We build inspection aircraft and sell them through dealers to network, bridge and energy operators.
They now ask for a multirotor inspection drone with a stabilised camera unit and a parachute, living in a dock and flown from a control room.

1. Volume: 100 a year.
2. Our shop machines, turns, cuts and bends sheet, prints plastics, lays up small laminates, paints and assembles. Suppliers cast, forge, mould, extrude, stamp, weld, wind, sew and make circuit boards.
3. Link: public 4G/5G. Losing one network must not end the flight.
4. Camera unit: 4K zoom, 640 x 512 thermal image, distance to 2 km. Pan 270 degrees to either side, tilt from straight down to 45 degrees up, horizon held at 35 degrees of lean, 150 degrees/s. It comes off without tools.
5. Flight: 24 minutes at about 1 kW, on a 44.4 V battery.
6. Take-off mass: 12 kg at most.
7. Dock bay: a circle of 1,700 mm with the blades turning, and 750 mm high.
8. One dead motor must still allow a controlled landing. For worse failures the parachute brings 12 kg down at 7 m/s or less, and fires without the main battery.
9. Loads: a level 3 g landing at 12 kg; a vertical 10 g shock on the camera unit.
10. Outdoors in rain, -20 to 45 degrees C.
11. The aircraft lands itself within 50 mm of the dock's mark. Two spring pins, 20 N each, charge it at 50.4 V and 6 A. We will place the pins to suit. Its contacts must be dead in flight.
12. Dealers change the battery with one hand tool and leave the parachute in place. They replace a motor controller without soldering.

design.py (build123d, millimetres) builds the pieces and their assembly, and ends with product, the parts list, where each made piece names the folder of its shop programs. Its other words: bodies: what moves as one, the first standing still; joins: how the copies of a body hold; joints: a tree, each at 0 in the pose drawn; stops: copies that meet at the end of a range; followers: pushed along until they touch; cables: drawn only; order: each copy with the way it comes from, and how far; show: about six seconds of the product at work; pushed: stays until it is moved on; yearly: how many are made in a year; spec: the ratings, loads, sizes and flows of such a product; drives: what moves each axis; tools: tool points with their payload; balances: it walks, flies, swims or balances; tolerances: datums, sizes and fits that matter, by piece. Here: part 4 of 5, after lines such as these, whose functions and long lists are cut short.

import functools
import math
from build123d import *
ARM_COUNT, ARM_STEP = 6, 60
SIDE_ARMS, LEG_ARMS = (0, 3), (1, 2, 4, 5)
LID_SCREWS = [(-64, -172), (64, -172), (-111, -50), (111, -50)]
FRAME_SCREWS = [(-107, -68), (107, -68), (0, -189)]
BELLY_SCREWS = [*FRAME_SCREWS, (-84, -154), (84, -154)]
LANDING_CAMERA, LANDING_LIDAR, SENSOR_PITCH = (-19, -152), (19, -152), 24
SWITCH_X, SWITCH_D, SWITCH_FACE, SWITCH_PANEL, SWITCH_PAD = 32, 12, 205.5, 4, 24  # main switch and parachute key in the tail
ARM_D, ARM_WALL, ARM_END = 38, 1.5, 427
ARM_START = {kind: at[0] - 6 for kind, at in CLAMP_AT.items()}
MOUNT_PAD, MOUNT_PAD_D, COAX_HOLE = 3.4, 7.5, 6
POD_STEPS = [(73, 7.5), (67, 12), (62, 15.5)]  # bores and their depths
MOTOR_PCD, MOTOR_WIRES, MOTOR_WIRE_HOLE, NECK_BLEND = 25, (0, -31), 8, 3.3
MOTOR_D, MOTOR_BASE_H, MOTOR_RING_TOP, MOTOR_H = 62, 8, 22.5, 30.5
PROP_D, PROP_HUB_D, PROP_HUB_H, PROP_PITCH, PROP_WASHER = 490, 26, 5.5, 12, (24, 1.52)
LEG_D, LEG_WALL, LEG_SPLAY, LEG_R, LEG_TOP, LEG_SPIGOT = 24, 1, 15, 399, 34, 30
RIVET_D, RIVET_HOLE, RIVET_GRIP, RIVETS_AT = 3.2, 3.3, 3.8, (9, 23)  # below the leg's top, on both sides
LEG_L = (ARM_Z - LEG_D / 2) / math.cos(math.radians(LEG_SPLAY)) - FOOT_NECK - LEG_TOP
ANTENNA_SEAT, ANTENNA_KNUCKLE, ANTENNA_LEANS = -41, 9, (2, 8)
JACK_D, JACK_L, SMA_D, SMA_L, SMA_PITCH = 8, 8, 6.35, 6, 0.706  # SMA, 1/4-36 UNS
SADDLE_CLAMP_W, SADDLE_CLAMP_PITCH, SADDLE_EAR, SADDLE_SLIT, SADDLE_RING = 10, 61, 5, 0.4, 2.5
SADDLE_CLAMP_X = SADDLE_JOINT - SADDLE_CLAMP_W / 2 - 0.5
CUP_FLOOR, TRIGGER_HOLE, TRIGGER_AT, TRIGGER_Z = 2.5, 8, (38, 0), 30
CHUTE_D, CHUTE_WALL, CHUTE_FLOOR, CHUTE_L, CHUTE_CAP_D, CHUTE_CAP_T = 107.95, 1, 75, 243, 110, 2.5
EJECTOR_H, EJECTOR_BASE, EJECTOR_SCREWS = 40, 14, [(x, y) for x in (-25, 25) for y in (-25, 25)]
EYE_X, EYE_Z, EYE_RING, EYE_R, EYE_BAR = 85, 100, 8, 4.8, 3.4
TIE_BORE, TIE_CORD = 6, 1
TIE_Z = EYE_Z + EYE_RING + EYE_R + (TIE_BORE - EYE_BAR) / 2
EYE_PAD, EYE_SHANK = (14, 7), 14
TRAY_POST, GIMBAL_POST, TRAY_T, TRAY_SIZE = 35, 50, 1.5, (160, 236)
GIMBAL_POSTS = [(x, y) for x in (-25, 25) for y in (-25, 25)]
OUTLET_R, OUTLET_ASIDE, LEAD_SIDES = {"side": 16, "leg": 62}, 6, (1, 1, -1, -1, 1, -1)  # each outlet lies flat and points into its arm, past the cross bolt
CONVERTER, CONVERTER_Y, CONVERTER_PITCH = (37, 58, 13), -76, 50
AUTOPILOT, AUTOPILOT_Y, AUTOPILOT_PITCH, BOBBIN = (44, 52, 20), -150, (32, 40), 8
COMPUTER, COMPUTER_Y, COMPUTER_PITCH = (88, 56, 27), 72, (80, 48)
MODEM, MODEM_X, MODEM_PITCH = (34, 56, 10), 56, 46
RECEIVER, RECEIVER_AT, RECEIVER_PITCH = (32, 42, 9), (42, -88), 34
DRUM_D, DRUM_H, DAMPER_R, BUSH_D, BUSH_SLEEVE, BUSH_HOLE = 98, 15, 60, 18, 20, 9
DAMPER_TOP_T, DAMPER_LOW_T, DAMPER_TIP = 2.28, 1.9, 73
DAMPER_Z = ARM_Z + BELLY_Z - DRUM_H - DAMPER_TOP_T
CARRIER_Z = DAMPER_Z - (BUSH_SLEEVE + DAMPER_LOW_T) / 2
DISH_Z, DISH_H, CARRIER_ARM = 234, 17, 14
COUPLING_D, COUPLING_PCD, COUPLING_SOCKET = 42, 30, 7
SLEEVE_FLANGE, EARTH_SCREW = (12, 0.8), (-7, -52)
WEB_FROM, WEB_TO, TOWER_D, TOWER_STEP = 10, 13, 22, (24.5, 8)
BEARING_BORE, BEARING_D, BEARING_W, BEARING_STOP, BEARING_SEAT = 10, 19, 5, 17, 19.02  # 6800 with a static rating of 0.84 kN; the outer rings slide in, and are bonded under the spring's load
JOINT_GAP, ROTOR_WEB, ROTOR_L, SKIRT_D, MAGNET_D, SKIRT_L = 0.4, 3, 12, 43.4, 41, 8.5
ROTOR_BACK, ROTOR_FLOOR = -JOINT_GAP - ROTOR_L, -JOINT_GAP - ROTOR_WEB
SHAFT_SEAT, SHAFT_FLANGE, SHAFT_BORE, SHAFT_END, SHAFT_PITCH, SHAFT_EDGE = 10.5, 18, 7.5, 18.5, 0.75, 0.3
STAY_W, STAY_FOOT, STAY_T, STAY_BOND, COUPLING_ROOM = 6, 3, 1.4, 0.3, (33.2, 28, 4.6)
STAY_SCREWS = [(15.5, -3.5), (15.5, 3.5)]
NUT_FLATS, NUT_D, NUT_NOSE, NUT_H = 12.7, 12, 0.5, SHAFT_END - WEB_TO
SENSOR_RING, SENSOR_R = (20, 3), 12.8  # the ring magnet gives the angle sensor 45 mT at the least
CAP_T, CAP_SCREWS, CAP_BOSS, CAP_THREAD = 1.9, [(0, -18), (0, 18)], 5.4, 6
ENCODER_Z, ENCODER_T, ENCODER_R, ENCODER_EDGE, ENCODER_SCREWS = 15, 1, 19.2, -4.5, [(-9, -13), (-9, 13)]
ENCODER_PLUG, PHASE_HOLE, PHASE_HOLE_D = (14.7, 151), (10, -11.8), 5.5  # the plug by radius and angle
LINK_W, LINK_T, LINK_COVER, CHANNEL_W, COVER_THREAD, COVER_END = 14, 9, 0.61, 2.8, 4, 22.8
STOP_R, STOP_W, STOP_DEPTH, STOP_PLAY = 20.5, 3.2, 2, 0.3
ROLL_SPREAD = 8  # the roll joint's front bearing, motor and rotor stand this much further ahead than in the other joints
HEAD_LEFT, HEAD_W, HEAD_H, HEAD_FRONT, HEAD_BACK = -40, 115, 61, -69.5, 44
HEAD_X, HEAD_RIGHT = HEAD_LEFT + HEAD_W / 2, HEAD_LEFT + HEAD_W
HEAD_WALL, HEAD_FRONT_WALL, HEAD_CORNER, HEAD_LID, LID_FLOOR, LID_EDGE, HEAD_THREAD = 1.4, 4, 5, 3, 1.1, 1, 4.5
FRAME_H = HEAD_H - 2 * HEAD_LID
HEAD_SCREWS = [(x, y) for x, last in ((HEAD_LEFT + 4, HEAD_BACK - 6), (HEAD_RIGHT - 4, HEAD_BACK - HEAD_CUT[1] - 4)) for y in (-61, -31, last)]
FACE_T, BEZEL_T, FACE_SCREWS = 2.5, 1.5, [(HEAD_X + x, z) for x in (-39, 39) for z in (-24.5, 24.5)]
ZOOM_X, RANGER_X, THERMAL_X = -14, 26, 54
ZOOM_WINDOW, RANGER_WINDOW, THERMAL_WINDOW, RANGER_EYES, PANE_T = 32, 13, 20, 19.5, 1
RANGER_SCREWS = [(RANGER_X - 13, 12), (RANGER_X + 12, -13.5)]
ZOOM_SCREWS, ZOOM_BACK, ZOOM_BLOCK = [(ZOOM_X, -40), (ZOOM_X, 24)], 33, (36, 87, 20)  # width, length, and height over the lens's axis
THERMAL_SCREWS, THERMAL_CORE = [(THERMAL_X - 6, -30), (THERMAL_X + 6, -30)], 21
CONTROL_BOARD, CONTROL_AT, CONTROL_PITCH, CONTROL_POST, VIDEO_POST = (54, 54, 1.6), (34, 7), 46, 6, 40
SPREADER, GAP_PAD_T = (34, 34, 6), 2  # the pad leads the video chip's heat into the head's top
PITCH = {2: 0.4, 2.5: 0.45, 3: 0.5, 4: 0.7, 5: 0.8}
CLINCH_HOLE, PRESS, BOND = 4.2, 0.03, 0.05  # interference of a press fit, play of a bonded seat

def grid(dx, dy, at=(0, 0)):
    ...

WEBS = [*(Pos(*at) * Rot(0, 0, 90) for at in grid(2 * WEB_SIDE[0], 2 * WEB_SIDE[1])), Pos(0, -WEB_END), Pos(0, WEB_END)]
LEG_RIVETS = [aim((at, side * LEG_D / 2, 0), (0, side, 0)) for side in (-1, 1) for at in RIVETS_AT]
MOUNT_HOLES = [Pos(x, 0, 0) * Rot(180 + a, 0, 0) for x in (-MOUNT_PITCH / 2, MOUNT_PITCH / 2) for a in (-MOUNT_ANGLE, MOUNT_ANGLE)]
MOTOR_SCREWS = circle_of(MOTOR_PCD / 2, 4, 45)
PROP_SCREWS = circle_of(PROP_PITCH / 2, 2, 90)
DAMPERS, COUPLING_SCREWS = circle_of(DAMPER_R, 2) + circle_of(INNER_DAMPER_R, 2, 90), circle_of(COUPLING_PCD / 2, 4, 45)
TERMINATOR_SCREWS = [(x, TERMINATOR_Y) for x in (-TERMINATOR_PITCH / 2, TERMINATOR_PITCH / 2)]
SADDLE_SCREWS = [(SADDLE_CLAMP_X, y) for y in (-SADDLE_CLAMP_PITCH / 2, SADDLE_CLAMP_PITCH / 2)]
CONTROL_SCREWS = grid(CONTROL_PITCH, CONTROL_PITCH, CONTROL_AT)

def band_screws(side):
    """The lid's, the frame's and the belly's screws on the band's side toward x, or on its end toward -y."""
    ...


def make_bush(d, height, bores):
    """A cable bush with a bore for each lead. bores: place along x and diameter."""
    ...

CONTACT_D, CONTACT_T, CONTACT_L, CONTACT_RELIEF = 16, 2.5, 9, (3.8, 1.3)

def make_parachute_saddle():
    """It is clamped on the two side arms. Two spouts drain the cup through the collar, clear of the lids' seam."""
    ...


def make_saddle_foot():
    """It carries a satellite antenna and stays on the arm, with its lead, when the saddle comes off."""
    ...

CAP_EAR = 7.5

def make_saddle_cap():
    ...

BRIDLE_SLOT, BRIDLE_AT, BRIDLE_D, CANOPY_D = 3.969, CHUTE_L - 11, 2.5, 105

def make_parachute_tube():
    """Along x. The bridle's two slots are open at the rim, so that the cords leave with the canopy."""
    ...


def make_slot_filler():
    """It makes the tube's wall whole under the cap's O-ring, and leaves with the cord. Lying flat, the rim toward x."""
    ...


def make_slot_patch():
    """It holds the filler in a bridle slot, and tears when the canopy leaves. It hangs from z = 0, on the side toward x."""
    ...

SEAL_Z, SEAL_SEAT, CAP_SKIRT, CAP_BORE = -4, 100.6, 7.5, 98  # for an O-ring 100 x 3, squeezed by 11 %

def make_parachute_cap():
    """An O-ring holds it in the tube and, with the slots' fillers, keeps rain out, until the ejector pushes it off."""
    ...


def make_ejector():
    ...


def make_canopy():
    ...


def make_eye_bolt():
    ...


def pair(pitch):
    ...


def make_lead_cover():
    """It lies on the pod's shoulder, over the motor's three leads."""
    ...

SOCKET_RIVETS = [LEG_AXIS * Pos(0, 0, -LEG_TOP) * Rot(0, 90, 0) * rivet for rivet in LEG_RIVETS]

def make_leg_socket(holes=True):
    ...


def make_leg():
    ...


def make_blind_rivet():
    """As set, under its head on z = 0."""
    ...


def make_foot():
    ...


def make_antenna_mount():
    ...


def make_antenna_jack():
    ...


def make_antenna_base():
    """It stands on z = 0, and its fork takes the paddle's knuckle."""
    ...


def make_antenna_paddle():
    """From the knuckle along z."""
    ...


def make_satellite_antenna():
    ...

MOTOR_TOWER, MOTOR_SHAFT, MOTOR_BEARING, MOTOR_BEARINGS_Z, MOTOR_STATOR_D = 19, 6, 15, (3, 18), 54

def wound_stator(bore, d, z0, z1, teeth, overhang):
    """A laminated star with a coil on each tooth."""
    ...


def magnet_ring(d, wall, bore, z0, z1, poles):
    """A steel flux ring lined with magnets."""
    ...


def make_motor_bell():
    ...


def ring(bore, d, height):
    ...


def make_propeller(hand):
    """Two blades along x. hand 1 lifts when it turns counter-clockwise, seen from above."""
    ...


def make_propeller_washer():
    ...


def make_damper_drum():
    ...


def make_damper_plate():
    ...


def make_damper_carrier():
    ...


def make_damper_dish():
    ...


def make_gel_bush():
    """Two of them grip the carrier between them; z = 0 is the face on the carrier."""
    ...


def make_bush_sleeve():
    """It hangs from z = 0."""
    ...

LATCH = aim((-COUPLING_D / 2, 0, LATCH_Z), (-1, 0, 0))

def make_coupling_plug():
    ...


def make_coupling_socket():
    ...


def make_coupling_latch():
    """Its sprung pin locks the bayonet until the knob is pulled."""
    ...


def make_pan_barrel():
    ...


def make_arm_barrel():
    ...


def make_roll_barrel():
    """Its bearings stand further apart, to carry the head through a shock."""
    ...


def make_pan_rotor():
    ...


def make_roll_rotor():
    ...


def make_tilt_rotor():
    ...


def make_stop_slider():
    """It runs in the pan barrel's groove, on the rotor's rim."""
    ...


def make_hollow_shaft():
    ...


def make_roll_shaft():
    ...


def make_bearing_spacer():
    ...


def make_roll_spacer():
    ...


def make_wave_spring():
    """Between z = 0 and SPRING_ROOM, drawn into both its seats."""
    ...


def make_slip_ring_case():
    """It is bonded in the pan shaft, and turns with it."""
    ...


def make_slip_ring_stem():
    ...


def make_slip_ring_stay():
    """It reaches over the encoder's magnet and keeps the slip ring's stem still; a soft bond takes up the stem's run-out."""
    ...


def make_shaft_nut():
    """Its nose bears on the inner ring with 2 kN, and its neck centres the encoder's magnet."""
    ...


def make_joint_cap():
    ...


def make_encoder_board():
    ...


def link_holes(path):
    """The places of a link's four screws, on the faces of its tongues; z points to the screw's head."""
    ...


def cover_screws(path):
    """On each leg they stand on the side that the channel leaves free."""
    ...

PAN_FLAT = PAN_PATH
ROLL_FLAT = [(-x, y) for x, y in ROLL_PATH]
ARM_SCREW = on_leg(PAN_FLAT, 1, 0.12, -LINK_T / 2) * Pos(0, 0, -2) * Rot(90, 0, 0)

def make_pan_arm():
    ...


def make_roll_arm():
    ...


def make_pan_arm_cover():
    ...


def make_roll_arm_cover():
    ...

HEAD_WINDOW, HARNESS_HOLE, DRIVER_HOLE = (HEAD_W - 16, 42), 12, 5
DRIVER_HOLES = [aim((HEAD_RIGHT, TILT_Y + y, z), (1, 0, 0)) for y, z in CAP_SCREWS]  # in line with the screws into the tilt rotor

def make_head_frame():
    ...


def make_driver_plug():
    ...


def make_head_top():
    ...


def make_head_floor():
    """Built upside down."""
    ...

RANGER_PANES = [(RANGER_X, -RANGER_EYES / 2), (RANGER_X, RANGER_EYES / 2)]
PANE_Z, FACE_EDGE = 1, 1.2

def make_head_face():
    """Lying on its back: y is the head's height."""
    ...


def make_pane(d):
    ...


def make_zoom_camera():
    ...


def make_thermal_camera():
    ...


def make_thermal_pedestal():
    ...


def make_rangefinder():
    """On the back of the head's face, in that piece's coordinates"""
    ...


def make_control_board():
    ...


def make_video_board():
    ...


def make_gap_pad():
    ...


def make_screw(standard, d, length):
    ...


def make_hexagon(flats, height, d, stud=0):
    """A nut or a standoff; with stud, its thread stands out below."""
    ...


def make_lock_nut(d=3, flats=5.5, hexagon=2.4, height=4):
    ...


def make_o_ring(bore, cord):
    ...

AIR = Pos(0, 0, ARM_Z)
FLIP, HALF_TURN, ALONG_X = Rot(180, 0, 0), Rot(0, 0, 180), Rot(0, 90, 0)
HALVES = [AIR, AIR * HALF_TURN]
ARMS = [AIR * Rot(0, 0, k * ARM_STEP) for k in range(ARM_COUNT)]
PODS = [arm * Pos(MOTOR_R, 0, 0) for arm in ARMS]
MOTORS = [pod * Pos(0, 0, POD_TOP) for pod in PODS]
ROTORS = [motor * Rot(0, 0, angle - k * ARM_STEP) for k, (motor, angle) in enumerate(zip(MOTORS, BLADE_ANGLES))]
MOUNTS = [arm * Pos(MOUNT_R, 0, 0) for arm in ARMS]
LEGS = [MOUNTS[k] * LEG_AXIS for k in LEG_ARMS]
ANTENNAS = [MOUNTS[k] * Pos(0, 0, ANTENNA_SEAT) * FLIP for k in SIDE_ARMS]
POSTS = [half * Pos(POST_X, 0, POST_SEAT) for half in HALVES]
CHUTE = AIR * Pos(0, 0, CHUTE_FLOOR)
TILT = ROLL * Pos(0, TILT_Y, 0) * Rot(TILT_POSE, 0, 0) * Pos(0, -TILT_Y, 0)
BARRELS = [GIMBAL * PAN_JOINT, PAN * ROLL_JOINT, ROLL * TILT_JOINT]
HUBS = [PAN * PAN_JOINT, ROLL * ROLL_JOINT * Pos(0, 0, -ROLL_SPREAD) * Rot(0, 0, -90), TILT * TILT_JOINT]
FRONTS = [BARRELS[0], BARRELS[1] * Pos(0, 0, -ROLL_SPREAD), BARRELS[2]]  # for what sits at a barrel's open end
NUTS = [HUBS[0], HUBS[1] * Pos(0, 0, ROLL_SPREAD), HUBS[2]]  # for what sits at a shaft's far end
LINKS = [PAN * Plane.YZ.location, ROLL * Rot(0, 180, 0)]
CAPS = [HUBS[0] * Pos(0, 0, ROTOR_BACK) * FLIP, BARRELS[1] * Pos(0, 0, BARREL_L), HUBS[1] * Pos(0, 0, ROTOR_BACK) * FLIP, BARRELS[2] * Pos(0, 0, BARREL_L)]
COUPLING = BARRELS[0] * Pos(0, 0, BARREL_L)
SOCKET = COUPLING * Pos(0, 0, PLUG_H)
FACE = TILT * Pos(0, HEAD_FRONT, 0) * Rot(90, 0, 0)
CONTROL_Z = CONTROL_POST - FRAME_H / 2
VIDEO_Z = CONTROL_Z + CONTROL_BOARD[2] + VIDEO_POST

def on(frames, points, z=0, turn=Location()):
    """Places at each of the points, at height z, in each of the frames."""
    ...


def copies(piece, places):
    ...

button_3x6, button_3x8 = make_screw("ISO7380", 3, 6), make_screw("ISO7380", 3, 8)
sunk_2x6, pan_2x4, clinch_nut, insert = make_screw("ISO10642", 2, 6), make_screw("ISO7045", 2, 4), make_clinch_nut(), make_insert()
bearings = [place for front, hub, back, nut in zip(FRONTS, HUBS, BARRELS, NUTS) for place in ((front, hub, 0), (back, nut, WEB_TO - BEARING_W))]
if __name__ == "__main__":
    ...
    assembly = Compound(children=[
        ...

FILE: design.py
        *copies(wound_stator(MOTOR_TOWER, MOTOR_STATOR_D, 10, 20, 24, 2.5), MOTORS),  # Motor stator
        *copies(ring(MOTOR_SHAFT, MOTOR_BEARING, 5), [motor * Pos(0, 0, z) for motor in MOTORS for z in MOTOR_BEARINGS_Z]),  # Motor bearing
        *copies(make_motor_bell(), ROTORS),  # Motor bell
        *copies(magnet_ring(MOTOR_D, 1.6, MOTOR_STATOR_D + 0.6, MOTOR_BASE_H, MOTOR_RING_TOP, 28), ROTORS),  # Motor magnet ring
        *copies(button_3x8, on(PODS, MOTOR_SCREWS, POD_STEPS[-1][1], FLIP)),  # Motor screw
        *copies(ring(6.8, MOTOR_WIRE_HOLE - BOND, 5.5), on(PODS, [MOTOR_WIRES], POD_STEPS[1][1])),  # Lead grommet
        *copies(make_lead_cover(), PODS),  # Lead cover
        *copies(make_propeller(1), on(ROTORS[0::2], [(0, 0)], MOTOR_H)),  # Propeller CCW
        *copies(make_propeller(-1), on(ROTORS[1::2], [(0, 0)], MOTOR_H)),  # Propeller CW
        *copies(make_propeller_washer(), on(ROTORS, [(0, 0)], MOTOR_H + PROP_HUB_H)),  # Propeller washer
        *copies(make_screw("ISO7380", 3, 12), on(ROTORS, PROP_SCREWS, MOTOR_H + PROP_HUB_H + PROP_WASHER[1])),  # Propeller screw

        *copies(make_leg_socket(), [MOUNTS[k] for k in LEG_ARMS]),  # Leg socket
        *copies(make_leg(), on(LEGS, [(0, 0)], -LEG_TOP, ALONG_X)),  # Leg
        *copies(make_blind_rivet(), [MOUNTS[k] * rivet for k in LEG_ARMS for rivet in SOCKET_RIVETS]),  # Leg rivet
        *copies(make_foot(), on(LEGS, [(0, 0)], -LEG_TOP - LEG_L)),  # Foot
        *copies(make_antenna_mount(), [MOUNTS[k] for k in SIDE_ARMS]),  # Antenna mount
        *copies(button_3x8, [mount * hole * Pos(0, 0, ARM_D / 2 + MOUNT_PAD) for mount in MOUNTS for hole in MOUNT_HOLES]),  # Mount screw
        *copies(make_antenna_jack(), ANTENNAS + POSTS),  # Antenna jack
        *copies(make_antenna_base(), ANTENNAS),  # Antenna base
        *copies(make_antenna_paddle(), [at * Pos(0, 0, ANTENNA_KNUCKLE) * Rot(0, -lean, 0) for at, lean in zip(ANTENNAS, ANTENNA_LEANS)]),  # Antenna paddle
        *copies(make_satellite_antenna(), POSTS),  # Satellite antenna

        AIR * make_parachute_saddle(),  # Parachute saddle-1
        *copies(make_saddle_foot(), HALVES),  # Saddle foot
        *copies(insert, on(HALVES, SADDLE_SCREWS, -CAP_EAR, FLIP)),  # Saddle insert
        *copies(make_saddle_cap(), on(HALVES, [(SADDLE_CLAMP_X, 0)])),  # Saddle cap
        *copies(make_screw("ISO7380", 3, 12), on(HALVES, SADDLE_SCREWS, SADDLE_SLIT + SADDLE_EAR)),  # Saddle screw
        *copies(make_eye_bolt(), on(HALVES, [(EYE_X, 0)], EYE_Z)),  # Bridle eye
        *copies(make_o_ring(TIE_BORE, TIE_CORD), on(HALVES, [(EYE_X, 0)], TIE_Z, ALONG_X)),  # Bridle tie
        *copies(make_lock_nut(4, 7, 3.2, 5), on(HALVES, [(EYE_X, 0)], EYE_Z - EYE_PAD[1], FLIP)),  # Eye nut
        CHUTE * Rot(0, -90, 0) * make_parachute_tube(),  # Parachute tube-1
        CHUTE * make_ejector(),  # Parachute ejector-1
        *copies(button_3x8, on(CHUTE, EJECTOR_SCREWS, -CUP_FLOOR, FLIP)),  # Ejector screw
        CHUTE * Pos(0, 0, EJECTOR_H) * make_canopy(),  # Parachute canopy-1
        *copies(make_slot_filler(), on(HALVES, [(CHUTE_D / 2, 0)], CHUTE_FLOOR + BRIDLE_AT, Rot(0, -90, 0))),  # Slot filler
        *copies(make_slot_patch(), on(HALVES, [(0, 0)], CHUTE_FLOOR + CHUTE_L)),  # Slot patch
        CHUTE * Pos(0, 0, CHUTE_L) * make_parachute_cap(),  # Parachute cap-1
        CHUTE * Pos(0, 0, CHUTE_L + SEAL_Z) * make_o_ring(100, 3),  # Cap seal-1

        Pos(0, 0, DAMPER_Z + DAMPER_TOP_T) * make_damper_drum(),  # Damper drum-1
        Pos(0, 0, DAMPER_Z) * make_damper_plate(),  # Damper plate-1
        *copies(make_screw("ISO4762", 3, 25), on(Location(), GIMBAL_POSTS, DAMPER_Z, FLIP)),  # Drum screw
        *copies(make_gel_bush(), on(Location(), DAMPERS, CARRIER_Z + DAMPER_LOW_T) + on(Location(), DAMPERS, CARRIER_Z, FLIP)),  # Gel bush
        *copies(make_bush_sleeve(), on(Location(), DAMPERS, DAMPER_Z)),  # Bush sleeve
        *copies(make_screw("ISO7380", 3, 30), on(Location(), DAMPERS, DAMPER_Z - BUSH_SLEEVE - SLEEVE_FLANGE[1], FLIP)),  # Bush screw
        Pos(*EARTH_SCREW, DAMPER_Z + DAMPER_TOP_T) * make_screw("ISO4762", 2.5, 4),  # Earth screw-1
        *copies(clinch_nut, on(Location(), DAMPERS, DAMPER_Z + DAMPER_TOP_T)),  # Bush nut
        Pos(0, 0, CARRIER_Z) * make_damper_carrier(),  # Damper carrier-1
        Pos(0, 0, DISH_Z) * make_damper_dish(),  # Damper dish-1
        *copies(make_screw("ISO4762", 2.5, 16), on(Location(), COUPLING_SCREWS, CARRIER_Z + DAMPER_LOW_T)),  # Socket screw
        SOCKET * make_coupling_socket(),  # Coupling socket-1
        SOCKET * LATCH * make_coupling_latch(),  # Coupling latch-1
        COUPLING * make_coupling_plug(),  # Coupling plug-1
        *copies(make_screw("ISO4762", 2.5, 8), on(COUPLING, CAP_SCREWS, 3)),  # Plug screw

        BARRELS[0] * make_pan_barrel(),  # Pan barrel-1
        BARRELS[1] * make_roll_barrel(),  # Roll barrel-1
        BARRELS[2] * make_arm_barrel(),  # Arm barrel-1
        HUBS[0] * make_pan_rotor(),  # Pan rotor-1
        HUBS[1] * make_roll_rotor(),  # Roll rotor-1
        HUBS[2] * make_tilt_rotor(),  # Tilt rotor-1
        BARRELS[0] * Pos(0, 0, SKIRT_L + STOP_PLAY / 2) * make_stop_slider(),  # Stop slider-1
        *copies(make_hollow_shaft(), HUBS[::2]),  # Hollow shaft
        HUBS[1] * make_roll_shaft(),  # Roll shaft-1
        *copies(ring(13.4, BEARING_D, BEARING_W), [at * Pos(0, 0, z) for at, hub_at, z in bearings]),  # Bearing outer ring
        *copies(ring(BEARING_BORE, 12.9, BEARING_W), [hub_at * Pos(0, 0, z) for at, hub_at, z in bearings]),  # Bearing inner ring
        *copies(make_bearing_spacer(), on(HUBS[::2], [(0, 0)], BEARING_W)),  # Bearing spacer
        HUBS[1] * Pos(0, 0, BEARING_W) * make_roll_spacer(),  # Roll spacer-1
        *copies(make_wave_spring(), on(FRONTS, [(0, 0)], BEARING_W)),  # Bearing wave spring
        HUBS[0] * make_slip_ring_case(),  # Slip ring case-1
        BARRELS[0] * make_slip_ring_stem(),  # Slip ring stem-1
        BARRELS[0] * make_slip_ring_stay(),  # Slip ring stay-1
        *copies(make_screw("ISO7380", 2.5, 6), on(BARRELS[0], STAY_SCREWS, WEB_TO + STAY_FOOT)),  # Stay screw
        *copies(wound_stator(TOWER_D + BOND, 35, 2, TOWER_STEP[1], 12, 1.2), FRONTS),  # Gimbal stator
        *copies(magnet_ring(MAGNET_D - BOND, 1.1, 35.6, 1.5, SKIRT_L, 14), HUBS),  # Gimbal magnet ring
        *copies(make_shaft_nut(), on(NUTS, [(0, 0)], WEB_TO)),  # Shaft nut
        *copies(ring(NUT_D, *SENSOR_RING), on(NUTS, [(0, 0)], SHAFT_END - SENSOR_RING[1])),  # Encoder magnet
        *copies(make_bush(PHASE_HOLE_D, WEB_TO - WEB_FROM, [(0, 1.6)]), on(BARRELS, [PHASE_HOLE], WEB_FROM)),  # Phase grommet
        *copies(make_encoder_board(), on(BARRELS, [(0, 0)], ENCODER_Z)),  # Encoder board
        *copies(make_screw("ISO4762", 2, 5), on(BARRELS, ENCODER_SCREWS, ENCODER_Z + ENCODER_T)),  # Encoder screw
        LINKS[0] * make_pan_arm(),  # Pan arm-1
        LINKS[1] * make_roll_arm(),  # Roll arm-1
        LINKS[0] * Pos(0, 0, LINK_W / 2 - LINK_COVER) * make_pan_arm_cover(),  # Pan arm cover-1
        LINKS[1] * Pos(0, 0, LINK_W / 2 - LINK_COVER) * make_roll_arm_cover(),  # Roll arm cover-1
        *copies(pan_2x4, on(LINKS[0], cover_screws(PAN_FLAT), LINK_W / 2) + on(LINKS[1], cover_screws(ROLL_FLAT), LINK_W / 2)),  # Cover screw
        LINKS[0] * ARM_SCREW * pan_2x4,  # Arm screw-1
        *copies(make_screw("ISO7380", 2.5, 8), [at * hole for at, path in zip(LINKS, (PAN_FLAT, ROLL_FLAT)) for hole in link_holes(path)]),  # Tongue screw
        *copies(make_joint_cap(), CAPS),  # Joint cap
        *copies(make_screw("ISO10642", 2.5, 6), on(CAPS, CAP_SCREWS, CAP_T)),  # Cap screw

        TILT * make_head_frame(),  # Head frame-1
        *copies(make_screw("ISO4762", 2.5, 6), on(HUBS[2], CAP_SCREWS, ROTOR_BACK - HEAD_WALL, FLIP)),  # Head screw
        HUBS[2] * Pos(0, 0, ROTOR_BACK - HEAD_WALL - 0.3) * make_bush(HARNESS_HOLE, 2.5, [(0, 9.5)]),  # Harness grommet-1
        *copies(make_driver_plug(), [TILT * hole for hole in DRIVER_HOLES]),  # Driver plug
        TILT * Pos(0, 0, FRAME_H / 2) * make_head_top(),  # Head top-1
        TILT * Pos(2 * HEAD_X, 0, -FRAME_H / 2) * Rot(0, 180, 0) * make_head_floor(),  # Head floor-1
        FACE * make_head_face(),  # Head face-1
        *copies(sunk_2x6, on(TILT, HEAD_SCREWS, HEAD_H / 2) + on(TILT, HEAD_SCREWS, -HEAD_H / 2, FLIP) + on(FACE, FACE_SCREWS, FACE_T)),  # Case screw
        FACE * Pos(ZOOM_X, 0, PANE_Z) * make_pane(ZOOM_WINDOW),  # Zoom window-1
        FACE * Pos(THERMAL_X, 0, PANE_Z) * make_pane(THERMAL_WINDOW),  # Thermal window-1
        *copies(make_pane(RANGER_WINDOW), on(FACE, RANGER_PANES, PANE_Z)),  # Rangefinder window
        TILT * make_zoom_camera(),  # Zoom camera-1
        TILT * make_thermal_camera(),  # Thermal camera-1
        TILT * Pos(THERMAL_X, THERMAL_SCREWS[0][1], -FRAME_H / 2) * make_thermal_pedestal(),  # Thermal pedestal-1
        *copies(make_screw("ISO10642", 2, 25), on(TILT, THERMAL_SCREWS, -HEAD_H / 2, FLIP)),  # Thermal screw
        FACE * make_rangefinder(),  # Laser rangefinder-1
        *copies(make_screw("ISO10642", 2, 8), on(FACE, RANGER_SCREWS, FACE_T + BEZEL_T)),  # Rangefinder screw
        *copies(sunk_2x6, on(TILT, ZOOM_SCREWS + CONTROL_SCREWS, -HEAD_H / 2, FLIP)),  # Floor screw
        *copies(make_hexagon(4, CONTROL_POST, 2), on(TILT, CONTROL_SCREWS, -FRAME_H / 2)),  # Control post
        TILT * Pos(*CONTROL_AT, CONTROL_Z) * make_control_board(),  # Gimbal control board-1
        *copies(make_hexagon(4, VIDEO_POST, 2, 4), on(TILT, CONTROL_SCREWS, CONTROL_Z + CONTROL_BOARD[2])),  # Video post
        TILT * Pos(*CONTROL_AT, VIDEO_Z) * make_video_board(),  # Video board-1
        *copies(make_screw("ISO4762", 2, 5), on(TILT, CONTROL_SCREWS, VIDEO_Z + CONTROL_BOARD[2])),  # Video screw
        TILT * Pos(*CONTROL_AT, VIDEO_Z + CONTROL_BOARD[2] + SPREADER[2]) * make_gap_pad(),  # Gap pad-1
    ])


# ======== Product ========

def made(name, material, finish, **more):
    return {name: {"folder": name.lower().replace(" ", "_"), "material": material, "finish": finish, **more}}


def bought(name, what, finish=None, grams=None, **more):
    return {name: {"bought": what, **({"finish": finish} if finish else {}), **({"grams": grams} if grams else {}), **more}}


def screws(what, *names, finish="stainless steel 304"):
    return {name: {"bought": what, "finish": finish, "material": "stainless steel 304"} for name in names}


def threads(d, points, z0, z1, male=False, pitch=None):
    return [{"male": male, "d": d, "pitch": pitch or PITCH[d], "from": [x, y, z0], "to": [x, y, z1]} for x, y in points]


def named(piece, first, last=None):
    return [f"{piece}-{n}" for n in range(first, (last or first) + 1)]


def share(piece, k, count=1):
    """The copies of a piece that belong to arm or joint k, counted from 0."""
    return named(piece, k * count + 1, (k + 1) * count)


def spot(place, x=0, y=0, z=0):
    return [round(v, 3) for v in (place * Pos(x, y, z)).position]


def way(place, x=0, y=0, z=1):
    return [round(v, 5) for v in (place * Pos(x, y, z)).position - place.position]


def put(names, source=(0, 0, 1), travel=60):
    return {"put": names if isinstance(names, list) else [names], "from": list(source), "travel": travel}


def group(name, first, steps, source, travel=80):
    """Steps that build a group aside, and then bring it in."""
    return [{"group": name, "steps": [{"put": first if isinstance(first, list) else [first]}, *steps]}, put("@" + name, source, travel)]


ALUMINIUM, SHEET, NYLON, LAMINATE = "aluminium 6061-T6", "aluminium 5052-H32", "PA12", "phenolic laminate"
GLOSS, ANODISED, DYED, GREY = "#1f2227 paint", "black anodised", "#252527 plastic", "#34373d paint"
ROTOR_MOTOR = "brushless outrunner motor 5410, 150 rpm/V, 44.4 V 20 A, sensorless, with its two 696 bearings"
GIMBAL_MOTOR = "frameless brushless gimbal motor 3506, 24 V, 0.5 A rated, 1 A peak, with its lead and plug"
PADDLE = "hinged 4G/5G paddle antenna, SMA male"
QUICK_RELEASE = "quick-release payload connector, bayonet with 24 spring contacts for 24 V 5 A and Ethernet"
STEP_DOWN = "potted step-down module, 18 to 75 V in (100 V surge), {} out, -40 to 85 C, with 2 + 3 solder pins and a keyed outlet of {} poles"
SLIP_RING = "capsule slip ring 7.5 x 24, 18 circuits of 1.5 A, gold on gold, for 100 Mbit/s Ethernet, with its leads"
CARBON = "roll-wrapped carbon tube {} x {}, gloss, cut to {:.0f}"
CENTRE = [(0, 0)]
ABOVE, BELOW = (0, 0, 1), (0, 0, -1)

pieces = {
    **made("Lower plate", ALUMINIUM, ANODISED), **made("Upper plate", ALUMINIUM, ANODISED), **made("Root clamp", ALUMINIUM, ANODISED),
    **made("Frame web", ALUMINIUM, ANODISED), **made("Front hull", NYLON, GLOSS), **made("Rear hull", NYLON, GLOSS), **made("Side hull", NYLON, GLOSS),
    **made("Lid", NYLON, GREY), **made("Seam hook", NYLON, DYED), **made("Front belly", NYLON, GREY), **made("Rear belly", NYLON, GREY),
    **made("Shell gasket", "foam", "black foam"), **made("Charge contact", "brass C360", "gold", threads=threads(5, CENTRE, CONTACT_RELIEF[1], CONTACT_L, True)),
    **made("Electronics tray", LAMINATE, "#3b3f36 plastic"), **made("Battery cradle", NYLON, DYED), **made("Battery strap", SHEET, ANODISED),
    **made("Battery pad", "foam", "black foam"), **made("Strap pad", "foam", "black foam"), **made("Seam gasket", "foam", "black foam"), **made("Belly gasket", "foam", "black foam"),
    **made("Power board", "FR4", "green"), **made("Lamp board", "FR4", "green"), **made("Encoder board", "FR4", "green"), **made("Gimbal control board", "FR4", "green"),
    **made("Arm liner", ALUMINIUM, ANODISED), **made("Arm bung", "foam", "black foam"),
    **made("Motor pod", ALUMINIUM, ANODISED), **made("Pod cover", "PC-ABS", DYED), **made("Lead cover", NYLON, DYED), **made("Pod lens", "PC", "#20e050 plastic"),
    **made("Propeller washer", ALUMINIUM, ANODISED), **made("Leg socket", "aluminium A356", "#252527 paint"), **made("Foot", "rubber EPDM", "black rubber"),
    **made("Antenna mount", NYLON, DYED), **made("Parachute saddle", NYLON, GREY), **made("Saddle foot", NYLON, GREY), **made("Saddle cap", NYLON, GREY),
    **made("Parachute tube", LAMINATE, GLOSS), **made("Parachute cap", NYLON, DYED), **made("Slot filler", "rubber EPDM", "black rubber"),
    **made("Damper drum", NYLON, DYED), **made("Damper plate", ALUMINIUM, ALUMINIUM), **made("Damper carrier", ALUMINIUM, ALUMINIUM), **made("Damper dish", NYLON, DYED),
    **made("Pan barrel", ALUMINIUM, ANODISED), **made("Roll barrel", ALUMINIUM, ANODISED), **made("Arm barrel", ALUMINIUM, ANODISED), **made("Stop slider", "brass C360", "brass C360"),
    **made("Pan rotor", ALUMINIUM, ANODISED), **made("Roll rotor", ALUMINIUM, ANODISED), **made("Tilt rotor", ALUMINIUM, ANODISED),
    **made("Slip ring stay", NYLON, DYED),
    **made("Hollow shaft", "stainless steel 303", "stainless steel 303", threads=threads(BEARING_BORE, CENTRE, WEB_TO - 0.1, SHAFT_END, True, SHAFT_PITCH)),
    **made("Roll shaft", "stainless steel 303", "stainless steel 303",
           threads=threads(BEARING_BORE, CENTRE, WEB_TO - 0.1 + ROLL_SPREAD, SHAFT_END + ROLL_SPREAD, True, SHAFT_PITCH)),
    **made("Shaft nut", "brass C360", "brass C360", threads=threads(BEARING_BORE, CENTRE, 0, NUT_H, False, SHAFT_PITCH)), **made("Bearing spacer", "stainless steel 303", "stainless steel 303"),
    **made("Roll spacer", "stainless steel 303", "stainless steel 303"),
    **made("Joint cap", ALUMINIUM, ANODISED), **made("Pan arm", "aluminium 7075-T6", ANODISED), **made("Roll arm", ALUMINIUM, ANODISED),
    **made("Pan arm cover", SHEET, ANODISED), **made("Roll arm cover", SHEET, ANODISED),
    **made("Head frame", ALUMINIUM, ANODISED), **made("Head top", ALUMINIUM, ANODISED), **made("Head floor", ALUMINIUM, ANODISED), **made("Head face", ALUMINIUM, ANODISED),
    **made("Thermal pedestal", NYLON, DYED),

    **bought("Side arm tube", CARBON.format(ARM_D, ARM_WALL, ARM_END - ARM_START["side"]) + " and drilled", GLOSS, 100, material="carbon fibre"),
    **bought("Leg arm tube", CARBON.format(ARM_D, ARM_WALL, ARM_END - ARM_START["leg"]) + " and drilled", GLOSS, 87, material="carbon fibre"),
    **bought("Leg", CARBON.format(LEG_D, LEG_WALL, LEG_L) + " and drilled", GLOSS, 34, material="carbon fibre"),
    **bought("Motor base", ROTOR_MOTOR, "aluminium 6061-T6", 28, threads=threads(3, MOTOR_SCREWS, 0, 6.5)),
    **bought("Motor stator", ROTOR_MOTOR, "copper", 82), **bought("Motor bearing", ROTOR_MOTOR, "stainless steel 420", 4),
    **bought("Motor bell", ROTOR_MOTOR, "aluminium 6061-T6", 28, threads=threads(3, PROP_SCREWS, MOTOR_H, MOTOR_H - 6)),
    **bought("Motor magnet ring", ROTOR_MOTOR, "blackened steel", 44),
    **bought("Propeller CCW", "carbon propeller 490 x 165, counter-clockwise", "#8d9096 paint", 32, material="carbon fibre"),
    **bought("Propeller CW", "carbon propeller 490 x 165, clockwise", "#8d9096 paint", 32, material="carbon fibre"),
    **bought("Motor controller", "potted brushless motor controller (ESC), 14S 60 V 40 A, 100 V transistors, with XT60 inlet, and sockets for signal, phases and the 5 V lamps", "black plastic", 32),
    **bought("Arm outlet", "XT60PW-F board connector, right-angle, 30 A", "yellow plastic", 4.5), **bought("Arm plug", "XT60H-M cable plug, 30 A", "yellow plastic", 4),
    **bought("Controller plug", "XT60H-F cable plug, 30 A", "yellow plastic", 4), **bought("Throttle plug", "JST GH plug, 3 poles", "white plastic", 0.1),
    **bought("Phase plug", "gold bullet plug 3.5, 40 A, sleeved", "black plastic", 0.6),
    **bought("Controller pad", "silicone thermal gap pad 26 x 54 x 2, 3 W/mK, self-adhesive, die-cut", "#8fa3b8 plastic", 7, material="silicone"),
    **bought("Battery", "lithium battery 12S 44.4 V 12 Ah 533 Wh, with 150 A fuse, protection, thermistor, remote on-off and pre-charge switch, a charge port ahead of that switch, and CAN gauge", "#2b3a55 plastic", 2600),
    **bought("Battery minus plug", "AS150 single-pole plug, female, 150 A", "black plastic", 8), **bought("Battery plus plug", "AS150 single-pole plug, male, 150 A", "red plastic", 8),
    **bought("Charge plug", "XT30U-M cable plug, 15 A", "yellow plastic", 1),
    **bought("Main switch", "sealed panel switch M12 with lever, IP67, 60 V 0.5 A", "black plastic", 12, threads=threads(SWITCH_D, CENTRE, 0, -12, True, 0.75)),
    **bought("Parachute key switch", "sealed key switch M12, safe and armed, IP67, 30 V 2 A", "stainless steel 304", 16, threads=threads(SWITCH_D, CENTRE, 0, -12, True, 0.75)),
    **bought("Switch nut", "panel nut M12 x 0.75", "nickel", 1, threads=threads(SWITCH_D, CENTRE, 0, 2, False, 0.75)),
    **bought("Hull fan", "fan 50 x 50 x 15, 12 V 2 W, 25 m3/h, IP55", "black plastic", 26),
    **bought("Fan mesh", "water-repellent filter mesh 50 x 50", "black fabric", 0.5, material="fabric"),
    **bought("Outlet mesh", "water-repellent filter mesh 82 x 40", "black fabric", 0.6, material="fabric"),
    **bought("Breather", "push-in breather with a membrane, for a hole of 4", "black rubber", 0.1, material="silicone"),
    **bought("Avionics converter", STEP_DOWN.format("5 V 3 A", 2), "black anodised", 12), **bought("Computer converter", STEP_DOWN.format("12 V 3 A", 4), "black anodised", 14),
    **bought("Payload converter", "potted DC-DC converter, 18 to 75 V in, 100 V surge, 24 V 5 A out", "aluminium 6061-T6", 60, threads=threads(3, pair(CONVERTER_PITCH), 0, 6)),
    **bought("Flight controller", "flight controller 5 V 3 W, with three IMUs, barometer and compass", "#d8731c plastic", 60, threads=threads(3, grid(*AUTOPILOT_PITCH), 0, 6)),
    **bought("Controller mount", "rubber bobbin mount 8 x 8, M3 male-female", "black rubber", 1.5,
             threads=threads(3, CENTRE, 0, 5.5) + threads(3, CENTRE, BOBBIN, BOBBIN + 5, True)),
    **bought("Termination unit", "flight termination unit 5 V, with its own cell: cuts the motors, then fires the parachute", "#b02a22 plastic", 25,
             threads=threads(3, [(x, 0) for x, y in TERMINATOR_SCREWS], 0, 6)),
    **bought("Computer", "companion computer 12 V 15 W, with heat sink and fan", "black plastic", 130, threads=threads(3, grid(*COMPUTER_PITCH), 0, 6)),

    **bought("Modem", "4G/5G modem on USB, 5 V 3 W", "stainless steel 304", 25, threads=threads(3, pair(MODEM_PITCH), 0, 6)),
    **bought("Satellite receiver", "RTK GNSS receiver 5 V 0.6 W", "stainless steel 304", 15, threads=threads(3, pair(RECEIVER_PITCH), 0, 6)),
    **bought("Landing camera", "landing camera 5 V 1 W", "black plastic", 14, threads=threads(2.5, pair(SENSOR_PITCH), 0, 6)),
    **bought("Landing rangefinder", "downward laser rangefinder 5 V 0.5 W", "black plastic", 14, threads=threads(2.5, pair(SENSOR_PITCH), 0, 6)),
    **bought("Antenna jack", "SMA jack with coaxial lead", "gold", 2, threads=threads(SMA_D, CENTRE, 0, SMA_L, True, SMA_PITCH)),
    **bought("Antenna base", PADDLE, "black plastic", 4, threads=threads(SMA_D, CENTRE, 0, SMA_L + 0.5, False, SMA_PITCH)),
    **bought("Antenna paddle", PADDLE, "black plastic", 20),
    **bought("Satellite antenna", "helical GNSS antenna 33 x 56, SMA male", "black plastic", 24, threads=threads(SMA_D, CENTRE, 0, SMA_L + 0.5, False, SMA_PITCH)),
    **bought("Parachute ejector", "parachute ejector with gas generator and piston, 5 V trigger", "black plastic", 90, threads=threads(3, EJECTOR_SCREWS, 0, 8)),
    **bought("Parachute canopy", "packed parachute, 6 m2 for 12 kg", "#e8641b fabric", 228, material="fabric"),
    **bought("Slot patch", "tear-through sealing label 14 x 18 x 0.3, self-adhesive", "black plastic", 0.1, material="PVC"),
    **bought("Bridle eye", "eye bolt M4 x 14", "stainless steel 304", 4, threads=threads(4, CENTRE, 0, -EYE_SHANK, True)),
    **bought("Bridle tie", "break tie of nylon thread, 20 N", "black fabric", 0.1, material="fabric"),
    **bought("Leg rivet", "blind rivet ISO 15983, 3.2 x 8", "blackened steel", 0.4, material="stainless steel 304", set=True),
    **bought("Gel bush", "silicone gel isolator bush 18 x 9", "#e9c58a plastic", 2, material="silicone"),
    **bought("Bush sleeve", "flanged spacer 6 x 3.2 x 20, flange 12", "aluminium 6061-T6", 1.3),
    **bought("Coupling socket", QUICK_RELEASE + ", aircraft half", ANODISED, 18,
             threads=[*threads(2.5, COUPLING_SCREWS, COUPLING_SOCKET, COUPLING_SOCKET - 6), {"male": False, "d": 3, "pitch": PITCH[3], "from": spot(LATCH), "to": spot(LATCH, z=-7)}]),
    **bought("Coupling plug", QUICK_RELEASE + ", payload half", ANODISED, 20),
    **bought("Coupling latch", "miniature index plunger M3, pin 1.5", "stainless steel 304", 1, threads=threads(3, CENTRE, 0, -6, True)),
    **bought("Gimbal stator", GIMBAL_MOTOR, "copper", 24), **bought("Gimbal magnet ring", GIMBAL_MOTOR, "blackened steel", 14),
    **bought("Bearing outer ring", "BEARING 6800"), **bought("Bearing inner ring", "BEARING 6800"),
    **bought("Bearing wave spring", "wave spring washer for a bearing of 19, 3 high free, 50 N at 1.6", "stainless steel 304", 0.2, material="stainless spring steel 301", flexible=True),
    **bought("Slip ring case", SLIP_RING, "stainless steel 304", 4), **bought("Slip ring stem", SLIP_RING, "black plastic", 1),
    **bought("Encoder magnet", "diametric NdFeB ring magnet 20 x 12 x 3 for the encoder", "nickel", 4.5),
    **bought("Zoom camera", "4K zoom block camera 12 V 4 W", "black plastic", 150, threads=threads(2, ZOOM_SCREWS, -FRAME_H / 2, 5 - FRAME_H / 2)),
    **bought("Thermal camera", "radiometric thermal camera 640 x 512, 5 V 1 W", "black plastic", 35, threads=threads(2, THERMAL_SCREWS, -THERMAL_CORE / 2, 6 - THERMAL_CORE / 2)),
    **bought("Laser rangefinder", "laser rangefinder 2,400 m, 5 V 1 W", "black plastic", 30, threads=threads(2, RANGER_SCREWS, 0, -5)),
    **bought("Video board", "video processing board 24 V 6 W, with heat spreader: streams 4K over Ethernet, tracks objects, supplies the cameras", "green plastic", 32),
    **bought("Gap pad", "silicone thermal gap pad 34 x 34 x 2, 3 W/mK, self-adhesive", "#8fa3b8 plastic", 7, material="silicone"),
    **bought("Zoom window", "coated glass window 32 x 1", "clear", 2, material="glass"),
    **bought("Thermal window", "germanium window 20 x 1", "#b79bc4 plastic", 1.7, material="glass"),
    **bought("Rangefinder window", "coated glass window 13 x 1", "#5fc4c4 plastic", 0.3, material="glass"),
    **bought("Arm seal", "ORING 38x3", "black rubber", material="rubber EPDM"), **bought("Cap seal", "ORING 100x3", "black rubber", material="rubber EPDM"),
    **bought("Coax grommet", "EPDM cable bush 6 x 2.5 x 8, split", "black rubber", 0.2, material="rubber EPDM"),
    **bought("Lead grommet", "EPDM cable bush 8 x 6.8 x 5.5", "black rubber", 0.1, material="rubber EPDM"),
    **bought("Trigger grommet", "EPDM cable bush 8 x 8 for two leads, split", "black rubber", 0.4, material="rubber EPDM"),
    **bought("Post grommet", "EPDM cable bush 8 x 2.5 x 8, split", "black rubber", 0.4, material="rubber EPDM"),
    **bought("Payload grommet", "EPDM cable bush 14 x 4 for two leads, split", "black rubber", 0.6, material="rubber EPDM"),
    **bought("Web grommet", "EPDM edge grommet for a hole of 22", "black rubber", 0.6, material="rubber EPDM"),
    **bought("Phase grommet", "EPDM cable bush 5.5 x 1.6 x 3, split", "black rubber", 0.1, material="rubber EPDM"),
    **bought("Harness grommet", "EPDM cable bush 12 x 9.5 x 2.5", "black rubber", 0.1, material="rubber EPDM"),
    **bought("Driver plug", "silicone blanking plug for a hole of 5", "black rubber", 0.1, material="silicone"),
    **bought("Tray post", "hex standoff M3 x 35, female", "aluminium 6061-T6", 2, threads=threads(3, CENTRE, 0, TRAY_POST)),
    **bought("Payload post", "hex standoff M3 x 50, female", "aluminium 6061-T6", 2.8, threads=threads(3, CENTRE, 0, GIMBAL_POST)),
    **bought("Control post", "hex standoff M2 x 6, female", "aluminium 6061-T6", 0.2, threads=threads(2, CENTRE, 0, CONTROL_POST)),
    **bought("Video post", "hex standoff M2 x 40, male-female", "aluminium 6061-T6", 1.4,
             threads=threads(2, CENTRE, VIDEO_POST, VIDEO_POST - 6) + threads(2, CENTRE, 0, -4, True)),
    **bought("Hull insert", "INSERT M3x4"), **bought("Saddle insert", "INSERT M3x4"), **bought("Board standoff", "STANDOFF M3x8"),
    **bought("Strap nut", "CLINCH M3"), **bought("Bush nut", "CLINCH M3"),
    **screws("ISO2338 3x6", "Pod dowel"), **screws("ISO10511 M3", "Clamp nut", "Fan nut"), **screws("ISO10511 M4", "Eye nut"), **screws("ISO4032 M5", "Contact nut"),
    **screws("ISO7380 M3x6", "Hull screw", "Board screw", "Avionics screw", "Post screw", "Tray screw"),
    **screws("ISO7380 M3x8", "Lid screw", "Belly screw", "Strap screw", "Motor screw", "Ejector screw", "Mount screw"),
    **screws("ISO7380 M3x12", "Propeller screw", "Saddle screw"), **screws("ISO7380 M3x25", "Fan screw"), **screws("ISO7380 M3x30", "Bush screw"),
    **screws("ISO7380 M2.5x6", "Sensor screw", "Stay screw"), **screws("ISO7380 M2.5x8", "Tongue screw"), **screws("ISO7045 M2x4", "Cover screw", "Arm screw"), **screws("ISO4762 M2.5x4", "Earth screw"),
    **screws("ISO4762 M3x55", "Clamp bolt"), **screws("ISO4762 M3x25", "Drum screw"),
    **screws("ISO4762 M2.5x6", "Head screw"), **screws("ISO4762 M2.5x8", "Plug screw"), **screws("ISO4762 M2.5x10", "Pod screw"),
    **screws("ISO4762 M2.5x16", "Socket screw"), **screws("ISO4762 M2.5x20", "Pod tip screw"), **screws("ISO4762 M2x5", "Encoder screw", "Video screw"),
    **screws("ISO10642 M2.5x6", "Cap screw"), **screws("ISO10642 M2x6", "Case screw", "Floor screw"), **screws("ISO10642 M2x8", "Rangefinder screw"),
    **screws("ISO10642 M2x25", "Thermal screw"), **screws("TAPPING 2.2x6.5", "Lamp screw"),
}

TUBES = [f"Side arm tube-{SIDE_ARMS.index(k) + 1}" if k in SIDE_ARMS else f"Leg arm tube-{LEG_ARMS.index(k) + 1}" for k in range(ARM_COUNT)]
PROPELLERS = [f"Propeller {'CW' if k % 2 else 'CCW'}-{k // 2 + 1}" for k in range(ARM_COUNT)]
BARREL_NAMES, HUB_NAMES = ["Pan barrel-1", "Roll barrel-1", "Arm barrel-1"], ["Pan rotor-1", "Roll rotor-1", "Tilt rotor-1"]
SHAFTS, SPACERS = ["Hollow shaft-1", "Roll shaft-1", "Hollow shaft-2"], ["Bearing spacer-1", "Roll spacer-1", "Bearing spacer-2"]
AXES = ["pan", "roll", "tilt"]
HULL_INSERTS = len(LID_SCREWS + FRAME_SCREWS + BELLY_SCREWS) // 2


def joint_fixed(j):
    return [BARREL_NAMES[j], *share("Bearing outer ring", j, 2), *share("Encoder screw", j, 2),
            *(n for p in ("Bearing wave spring", "Gimbal stator", "Phase grommet", "Encoder board") for n in share(p, j))]


def joint_moving(j):
    return [HUB_NAMES[j], SHAFTS[j], SPACERS[j], *share("Bearing inner ring", j, 2), *(n for p in ("Gimbal magnet ring", "Shaft nut", "Encoder magnet") for n in share(p, j))]


def link_body(j):
    arm = ("Pan arm", "Roll arm")[j]
    return [*joint_moving(j), f"{arm}-1", f"{arm} cover-1", *share("Cover screw", j, 4), *share("Tongue screw", j, 4), *share("Joint cap", j, 2), *share("Cap screw", j, 4),
            *joint_fixed(j + 1)]


HEAD = {"Head frame": 1, "Head screw": 2, "Harness grommet": 1, "Driver plug": 2, "Head top": 1, "Head floor": 1, "Head face": 1, "Case screw": 16, "Zoom window": 1, "Thermal window": 1,
        "Rangefinder window": 2, "Zoom camera": 1, "Thermal camera": 1, "Thermal pedestal": 1, "Thermal screw": 2, "Laser rangefinder": 1,
        "Rangefinder screw": 2, "Floor screw": 6, "Control post": 4, "Gimbal control board": 1, "Video post": 4, "Video board": 1, "Video screw": 4, "Gap pad": 1}
bodies = {
    "airframe": ["Lower plate-1"],
    **{f"rotor {k + 1}": [*share("Motor bell", k), *share("Motor magnet ring", k), PROPELLERS[k], *share("Propeller washer", k), *share("Propeller screw", k, 2)]
       for k in range(ARM_COUNT)},
    "stop slider": ["Stop slider-1"], "pan arm": [*link_body(0), "Arm screw-1", "Slip ring case-1"], "roll arm": link_body(1),
    "head": [*joint_moving(2), *(n for piece, count in HEAD.items() for n in named(piece, 1, count))],
}


def joined(how, many, to):
    return [[name, to, how] for name in many]


# Screws in metal threads have a nylon patch, and the shaft nuts thread lock; the hull's laps, the head's lids, its face and the joint caps lie on a bead of silicone: none is listed
HULLS, POST_GROMMETS = ["Front hull-1", "Rear hull-1", "Side hull-1", "Side hull-2"], ["Trigger grommet-1", "Post grommet-1"]
ON_BOARD = [*named("Arm outlet", 1, ARM_COUNT), *named("Avionics converter", 1, 2), "Computer converter-1"]
BATTERY_PLUGS, BELLIES = ["Battery minus plug-1", "Battery plus plug-1", "Charge plug-1"], ["Front belly-1", "Rear belly-1"]
joins = [
    *joined("press", named("Board standoff", 1, 6), "Lower plate-1"), *joined("press", named("Strap nut", 1, 4), "Upper plate-1"),
    *joined("glue", named("Frame web", 1, len(WEBS)), "Lower plate-1"), *joined("glue", named("Frame web", 1, len(WEBS)), "Upper plate-1"),
    *joined("press", named("Bush nut", 1, 4), "Damper plate-1"), *joined("press", BATTERY_PLUGS, "Battery-1"),
    *joined("solder", ON_BOARD, "Power board-1"), ["Slip ring case-1", "Hollow shaft-1", "glue"], ["Slip ring stem-1", "Slip ring stay-1", "glue"],
    ["Parachute tube-1", "Parachute ejector-1", "glue"], ["Cap seal-1", "Parachute tube-1", "press"],
    *joined("glue", ["Seam gasket-1", "Seam hook-1"], "Lid-2"), *joined("glue", ["Belly gasket-1", "Outlet mesh-1", "Payload grommet-1"], "Front belly-1"),
    ["Harness grommet-1", "Head frame-1", "glue"], *joined("press", named("Driver plug", 1, 2), "Head frame-1"),
    ["Battery pad-1", "Battery cradle-1", "glue"], ["Gap pad-1", "Video board-1", "glue"],
    *joined("glue", ["Zoom window-1", "Thermal window-1", *named("Rangefinder window", 1, 2)], "Head face-1"),
]
for h, hull in enumerate(HULLS):
    joins += joined("press", share("Hull insert", h, HULL_INSERTS), hull)
for h in range(2):
    arm = f"Side arm tube-{h + 1}"
    joins += joined("glue", [f"Shell gasket-{h + 1}", f"Shell gasket-{h + 3}"], HULLS[h]) + [[*share("Shell gasket", h, 2), "glue"]]
    joins += [[f"Strap pad-{h + 1}", f"Battery strap-{h + 1}", "glue"], [f"Slot patch-{h + 1}", "Parachute tube-1", "glue"], [f"Web grommet-{h + 1}", f"Frame web-{h + 5}", "press"]]
    joins += [[f"Slot filler-{h + 1}", f"Slot patch-{h + 1}", "glue"], [f"Bridle tie-{h + 1}", f"Bridle eye-{h + 1}", "linked"], [f"Breather-{h + 1}", BELLIES[h], "press"]]
    joins += joined("press", share("Saddle insert", h, 2), f"Saddle cap-{h + 1}")
    joins += joined("glue", [f"Coax grommet-{h + 1}", POST_GROMMETS[h], f"Saddle foot-{h + 1}"], arm) + joined("clamp", ["Parachute saddle-1", f"Saddle cap-{h + 1}"], arm)
    joins += [[f"Antenna jack-{h + 1}", f"Antenna mount-{h + 1}", "glue"], [f"Antenna jack-{h + 3}", f"Saddle foot-{h + 1}", "glue"]]
for k in range(ARM_COUNT):
    n = k + 1
    joins += joined("clamp", share("Root clamp", k, 2), TUBES[k]) + joined("glue", share("Pod lens", k, 2), f"Pod cover-{n}")
    joins += [[f"Arm liner-{n}", TUBES[k], "glue"], [f"Arm bung-{n}", f"Arm liner-{n}", "press"], [f"Pod dowel-{n}", f"Motor pod-{n}", "press"], [f"Motor controller-{n}", f"Controller pad-{n}", "glue"]]
    joins += joined("glue", [f"Arm liner-{n}", f"Lead cover-{n}", f"Lead grommet-{n}", f"Controller pad-{n}"], f"Motor pod-{n}")
    joins += joined("press", [f"Controller plug-{n}", f"Throttle plug-{n}", *share("Phase plug", k, 3)], f"Motor controller-{n}") + [[f"Arm plug-{n}", f"Arm outlet-{n}", "press"]]
for n in range(1, len(LEG_ARMS) + 1):
    joins += [[f"Leg-{n}", f"Leg socket-{n}", "glue"], [f"Foot-{n}", f"Leg-{n}", "glue"], *joined("stake", share("Leg rivet", n - 1, len(LEG_RIVETS)), f"Leg socket-{n}")]
for j in range(3):
    n = j + 1
    joins += joined("glue", share("Bearing outer ring", j, 2), BARREL_NAMES[j])
    joins += [[f"Gimbal stator-{n}", BARREL_NAMES[j], "glue"], [f"Gimbal magnet ring-{n}", HUB_NAMES[j], "glue"],
              [SHAFTS[j], HUB_NAMES[j], "press"], [f"Encoder magnet-{n}", f"Shaft nut-{n}", "glue"], [f"Phase grommet-{n}", BARREL_NAMES[j], "glue"]]


# ---- Order of assembly

def hull_steps(h):
    """A piece of the band, with its inserts and the arms' seals, slides over the frame: first the ends, then the sides."""
    side, inserts = h > 1, share("Hull insert", h, HULL_INSERTS)
    below = len(band_screws(side)[2])
    steps = [put(inserts[:-below], ABOVE, 60), put(inserts[-below:], BELOW, 20), *(put(share("Arm seal", k), way(ARMS[k], 1, 0, 0), 15) for k in ((4, 5), (1, 2), (0,), (3,))[h])]
    if h == 1:
        steps += [put(["Main switch-1", "Parachute key switch-1"], (0, 1, 0), 35), put(named("Switch nut", 1, 2), (0, -1, 0), 30)]
    return group(f"hull {h + 1}", HULLS[h], steps, way(HALVES[h % 2], 1, 0, 0) if side else way(HALVES[h], 0, -1, 0), 140)


def drawn_out(names, *moves):
    """A piece that comes in by several straight moves, given from its place outward."""
    return {"put": names if isinstance(names, list) else [names], "path": [list(move) for move in moves]}


def pod_steps(k):
    """The arm's two leads, made up with their plugs, are drawn through the open tube; then the bung goes round them."""
    motor = [n for piece in ("Motor base", "Motor stator", "Motor bell", "Motor magnet ring") for n in share(piece, k)] + share("Motor bearing", k, 2)
    from_below = lambda names, along: drawn_out(names, way(ARMS[k], along, 0, 0), (0, 0, -30))
    return [*group(f"pod {k + 1}", share("Motor pod", k), [put(share("Pod dowel", k), BELOW, 30), put(share("Lead grommet", k), ABOVE, 15), put(motor),
                                                          put(share("Motor screw", k, 4), BELOW, 40), put(share("Lead cover", k), way(ARMS[k], 0, -1, 0), 15),
                                                          put(share("Controller pad", k), BELOW, 25), put(share("Motor controller", k), BELOW, 25),
                                                          put(share("Phase plug", k, 3), BELOW, 20)], ABOVE),
            from_below(share("Arm bung", k), 12), from_below(share("Controller plug", k) + share("Throttle plug", k), -9),
            *group(f"pod cover {k + 1}", share("Pod cover", k), [put(share("Pod lens", k, 2), BELOW, 20), put(share("Lamp board", k), ABOVE, 30),
                                                                put(share("Lamp screw", k, 2), ABOVE, 30)], BELOW),
            put(share("Pod screw", k, 4) + share("Pod tip screw", k), BELOW, 30)]


def arm_steps(k):
    """An arm is built, wired and tried on the bench, and pushed into the hull whole."""
    out = way(ARMS[k], 1, 0, 0)
    return group(f"arm {k + 1}", TUBES[k], [put(share("Arm liner", k), out), *pod_steps(k)], out, 140)


def plug_step(k):
    """The plug comes down through a window of the upper plate, and is pushed on toward the middle."""
    to_window = way(ARMS[k], -10, 26 * LEAD_SIDES[k], 0) if k in SIDE_ARMS else way(ARMS[k], -32, 0, 0)
    return drawn_out(share("Arm plug", k), way(ARMS[k], 9, 0, 0), (0, 0, 18), to_window, (0, 0, 30))


def mount_steps(k):
    fixing = [put([name], way(MOUNTS[k] * hole), 20) for name, hole in zip(share("Mount screw", k, 4), MOUNT_HOLES)]
    if k in LEG_ARMS:
        n = LEG_ARMS.index(k)
        down = way(LEGS[n], 0, 0, -1)
        return [put(share("Leg socket", n), BELOW, 30), *fixing, put(share("Leg", n), down, 50), put(share("Foot", n), down, 30),
                *(put(share("Leg rivet", 2 * n + half, len(RIVETS_AT)), way(LEGS[n], 0, side, 0), 15) for half, side in enumerate((-1, 1)))]
    n = SIDE_ARMS.index(k)
    return [put(share("Coax grommet", n), BELOW, 15), put(share("Antenna mount", n), BELOW, 30), *fixing,
            put(share("Antenna jack", n), BELOW, 30), put(share("Antenna base", n) + share("Antenna paddle", n), BELOW, 30),
            put(POST_GROMMETS[n], ABOVE, 15), put(share("Saddle foot", n), ABOVE, 30), put(share("Antenna jack", n + 2), ABOVE, 20), put(share("Satellite antenna", n), ABOVE, 20)]


def joint_steps(j):
    """The steps that build one gimbal joint in its barrel. The nut is drawn up before the outer rings' bond sets."""
    back, front = way(BARRELS[j]), way(BARRELS[j], 0, 0, -1)
    bearing = lambda n: [f"Bearing outer ring-{2 * j + n}", f"Bearing inner ring-{2 * j + n}"]
    return [put(share("Phase grommet", j), back, 20), put(share("Bearing wave spring", j), front, 20), put(bearing(1), front, 20),
            put(SPACERS[j], back, 30), put(bearing(2), back, 30),
            put(share("Gimbal stator", j), front, 20), *[put("Stop slider-1", front, 20)] * (j == 0),
            *group(f"{AXES[j]} rotor", HUB_NAMES[j], [put(SHAFTS[j], front, 40), put(share("Gimbal magnet ring", j), back, 25)], front, 30),
            put(share("Shaft nut", j), back, 20), put(share("Encoder magnet", j), back, 20), put(share("Encoder board", j), back, 20), put(share("Encoder screw", j, 2), back, 20)]


def tongue_steps(n):
    """Two screws through a tongue, then the cap over them."""
    out = way(CAPS[n])
    return [put(share("Tongue screw", n, 2), out, 20), put(share("Joint cap", n), out, 15), put(share("Cap screw", n, 2), out, 15)]


def head_steps():
    up, down, ahead, right = way(TILT), way(TILT, 0, 0, -1), way(FACE), way(TILT, 1, 0, 0)
    lowered = lambda name: drawn_out(name, way(TILT, 0, 4, 0), way(TILT, 0, 0, 57), way(TILT, 0, -130, 0))
    return [put("Head frame-1", right, 20), put([*named("Head screw", 1, 2), "Harness grommet-1"], right, 15), put(named("Driver plug", 1, 2), right, 10),
            put("Head floor-1", down, 10), put(named("Case screw", 7, 12), down, 10),
            lowered("Zoom camera-1"), put("Thermal pedestal-1", up, 60), lowered("Thermal camera-1"), put(named("Control post", 1, 4), up, 60),
            put(named("Floor screw", 1, 6) + named("Thermal screw", 1, 2), down, 30), put("Gimbal control board-1", up, 55), put(named("Video post", 1, 4), up, 55),
            put("Video board-1", up, 35), put([*named("Video screw", 1, 4), "Gap pad-1"], up, 35),
            *group("face", "Head face-1", [put(["Zoom window-1", "Thermal window-1", *named("Rangefinder window", 1, 2)], ahead, 10),
                                           put("Laser rangefinder-1", way(FACE, 0, 0, -1), 10), put(named("Rangefinder screw", 1, 2), ahead, 15)], ahead, 60),
            put(named("Case screw", 13, 16), ahead, 10), put("Head top-1", up, 10), put(named("Case screw", 1, 6), up, 10)]


def slid_in(name, lift, h):
    """A piece that comes in under the saddle from the nose or the tail, and is let down."""
    return drawn_out(name, (0, 0, lift), way(HALVES[h], 0, -300, 0))


# The harness is threaded plug by plug, and laid in the arms' open channels, before their covers and the caps go on.
gimbal_steps = [
    *joint_steps(0), put(["Slip ring case-1", "Slip ring stem-1"], BELOW, 40), put("Slip ring stay-1", ABOVE, 20), put(named("Stay screw", 1, 2), ABOVE, 20),
    put("Coupling plug-1", ABOVE, 20), put(named("Plug screw", 1, 2), ABOVE, 25),
    put("Pan arm-1", way(CAPS[0]), 20), put("Arm screw-1", way(LINKS[0] * ARM_SCREW), 10), *tongue_steps(0),
    *group("roll joint", BARREL_NAMES[1], joint_steps(1), way(CAPS[2]), 30), *tongue_steps(1),
    put("Pan arm cover-1", way(LINKS[0]), 10), put(share("Cover screw", 0, 4), way(LINKS[0]), 10),
    put("Roll arm-1", way(CAPS[2]), 20), *tongue_steps(2),
    *group("tilt joint", BARREL_NAMES[2], joint_steps(2), way(BARRELS[2], 0, 0, -1), 30), *tongue_steps(3),
    put("Roll arm cover-1", way(LINKS[1]), 10), put(share("Cover screw", 1, 4), way(LINKS[1]), 10),
    *head_steps(),
]
order = [
    {"put": ["Lower plate-1"]}, put(named("Board standoff", 1, 6), BELOW, 15),
    put(named("Tray post", 1, 6) + named("Payload post", 1, 4), BELOW, 15), put(named("Post screw", 1, 10), ABOVE, 20),
    *group("power board", "Power board-1", [put(ON_BOARD, ABOVE, 10)], ABOVE, 20), put(named("Board screw", 1, 6), ABOVE, 20),
    *group("autopilot", "Flight controller-1", [put(named("Controller mount", 1, 4), BELOW, 15)], ABOVE, 20),
    put("Termination unit-1", ABOVE, 20), put(named("Avionics screw", 1, 6), BELOW, 15),
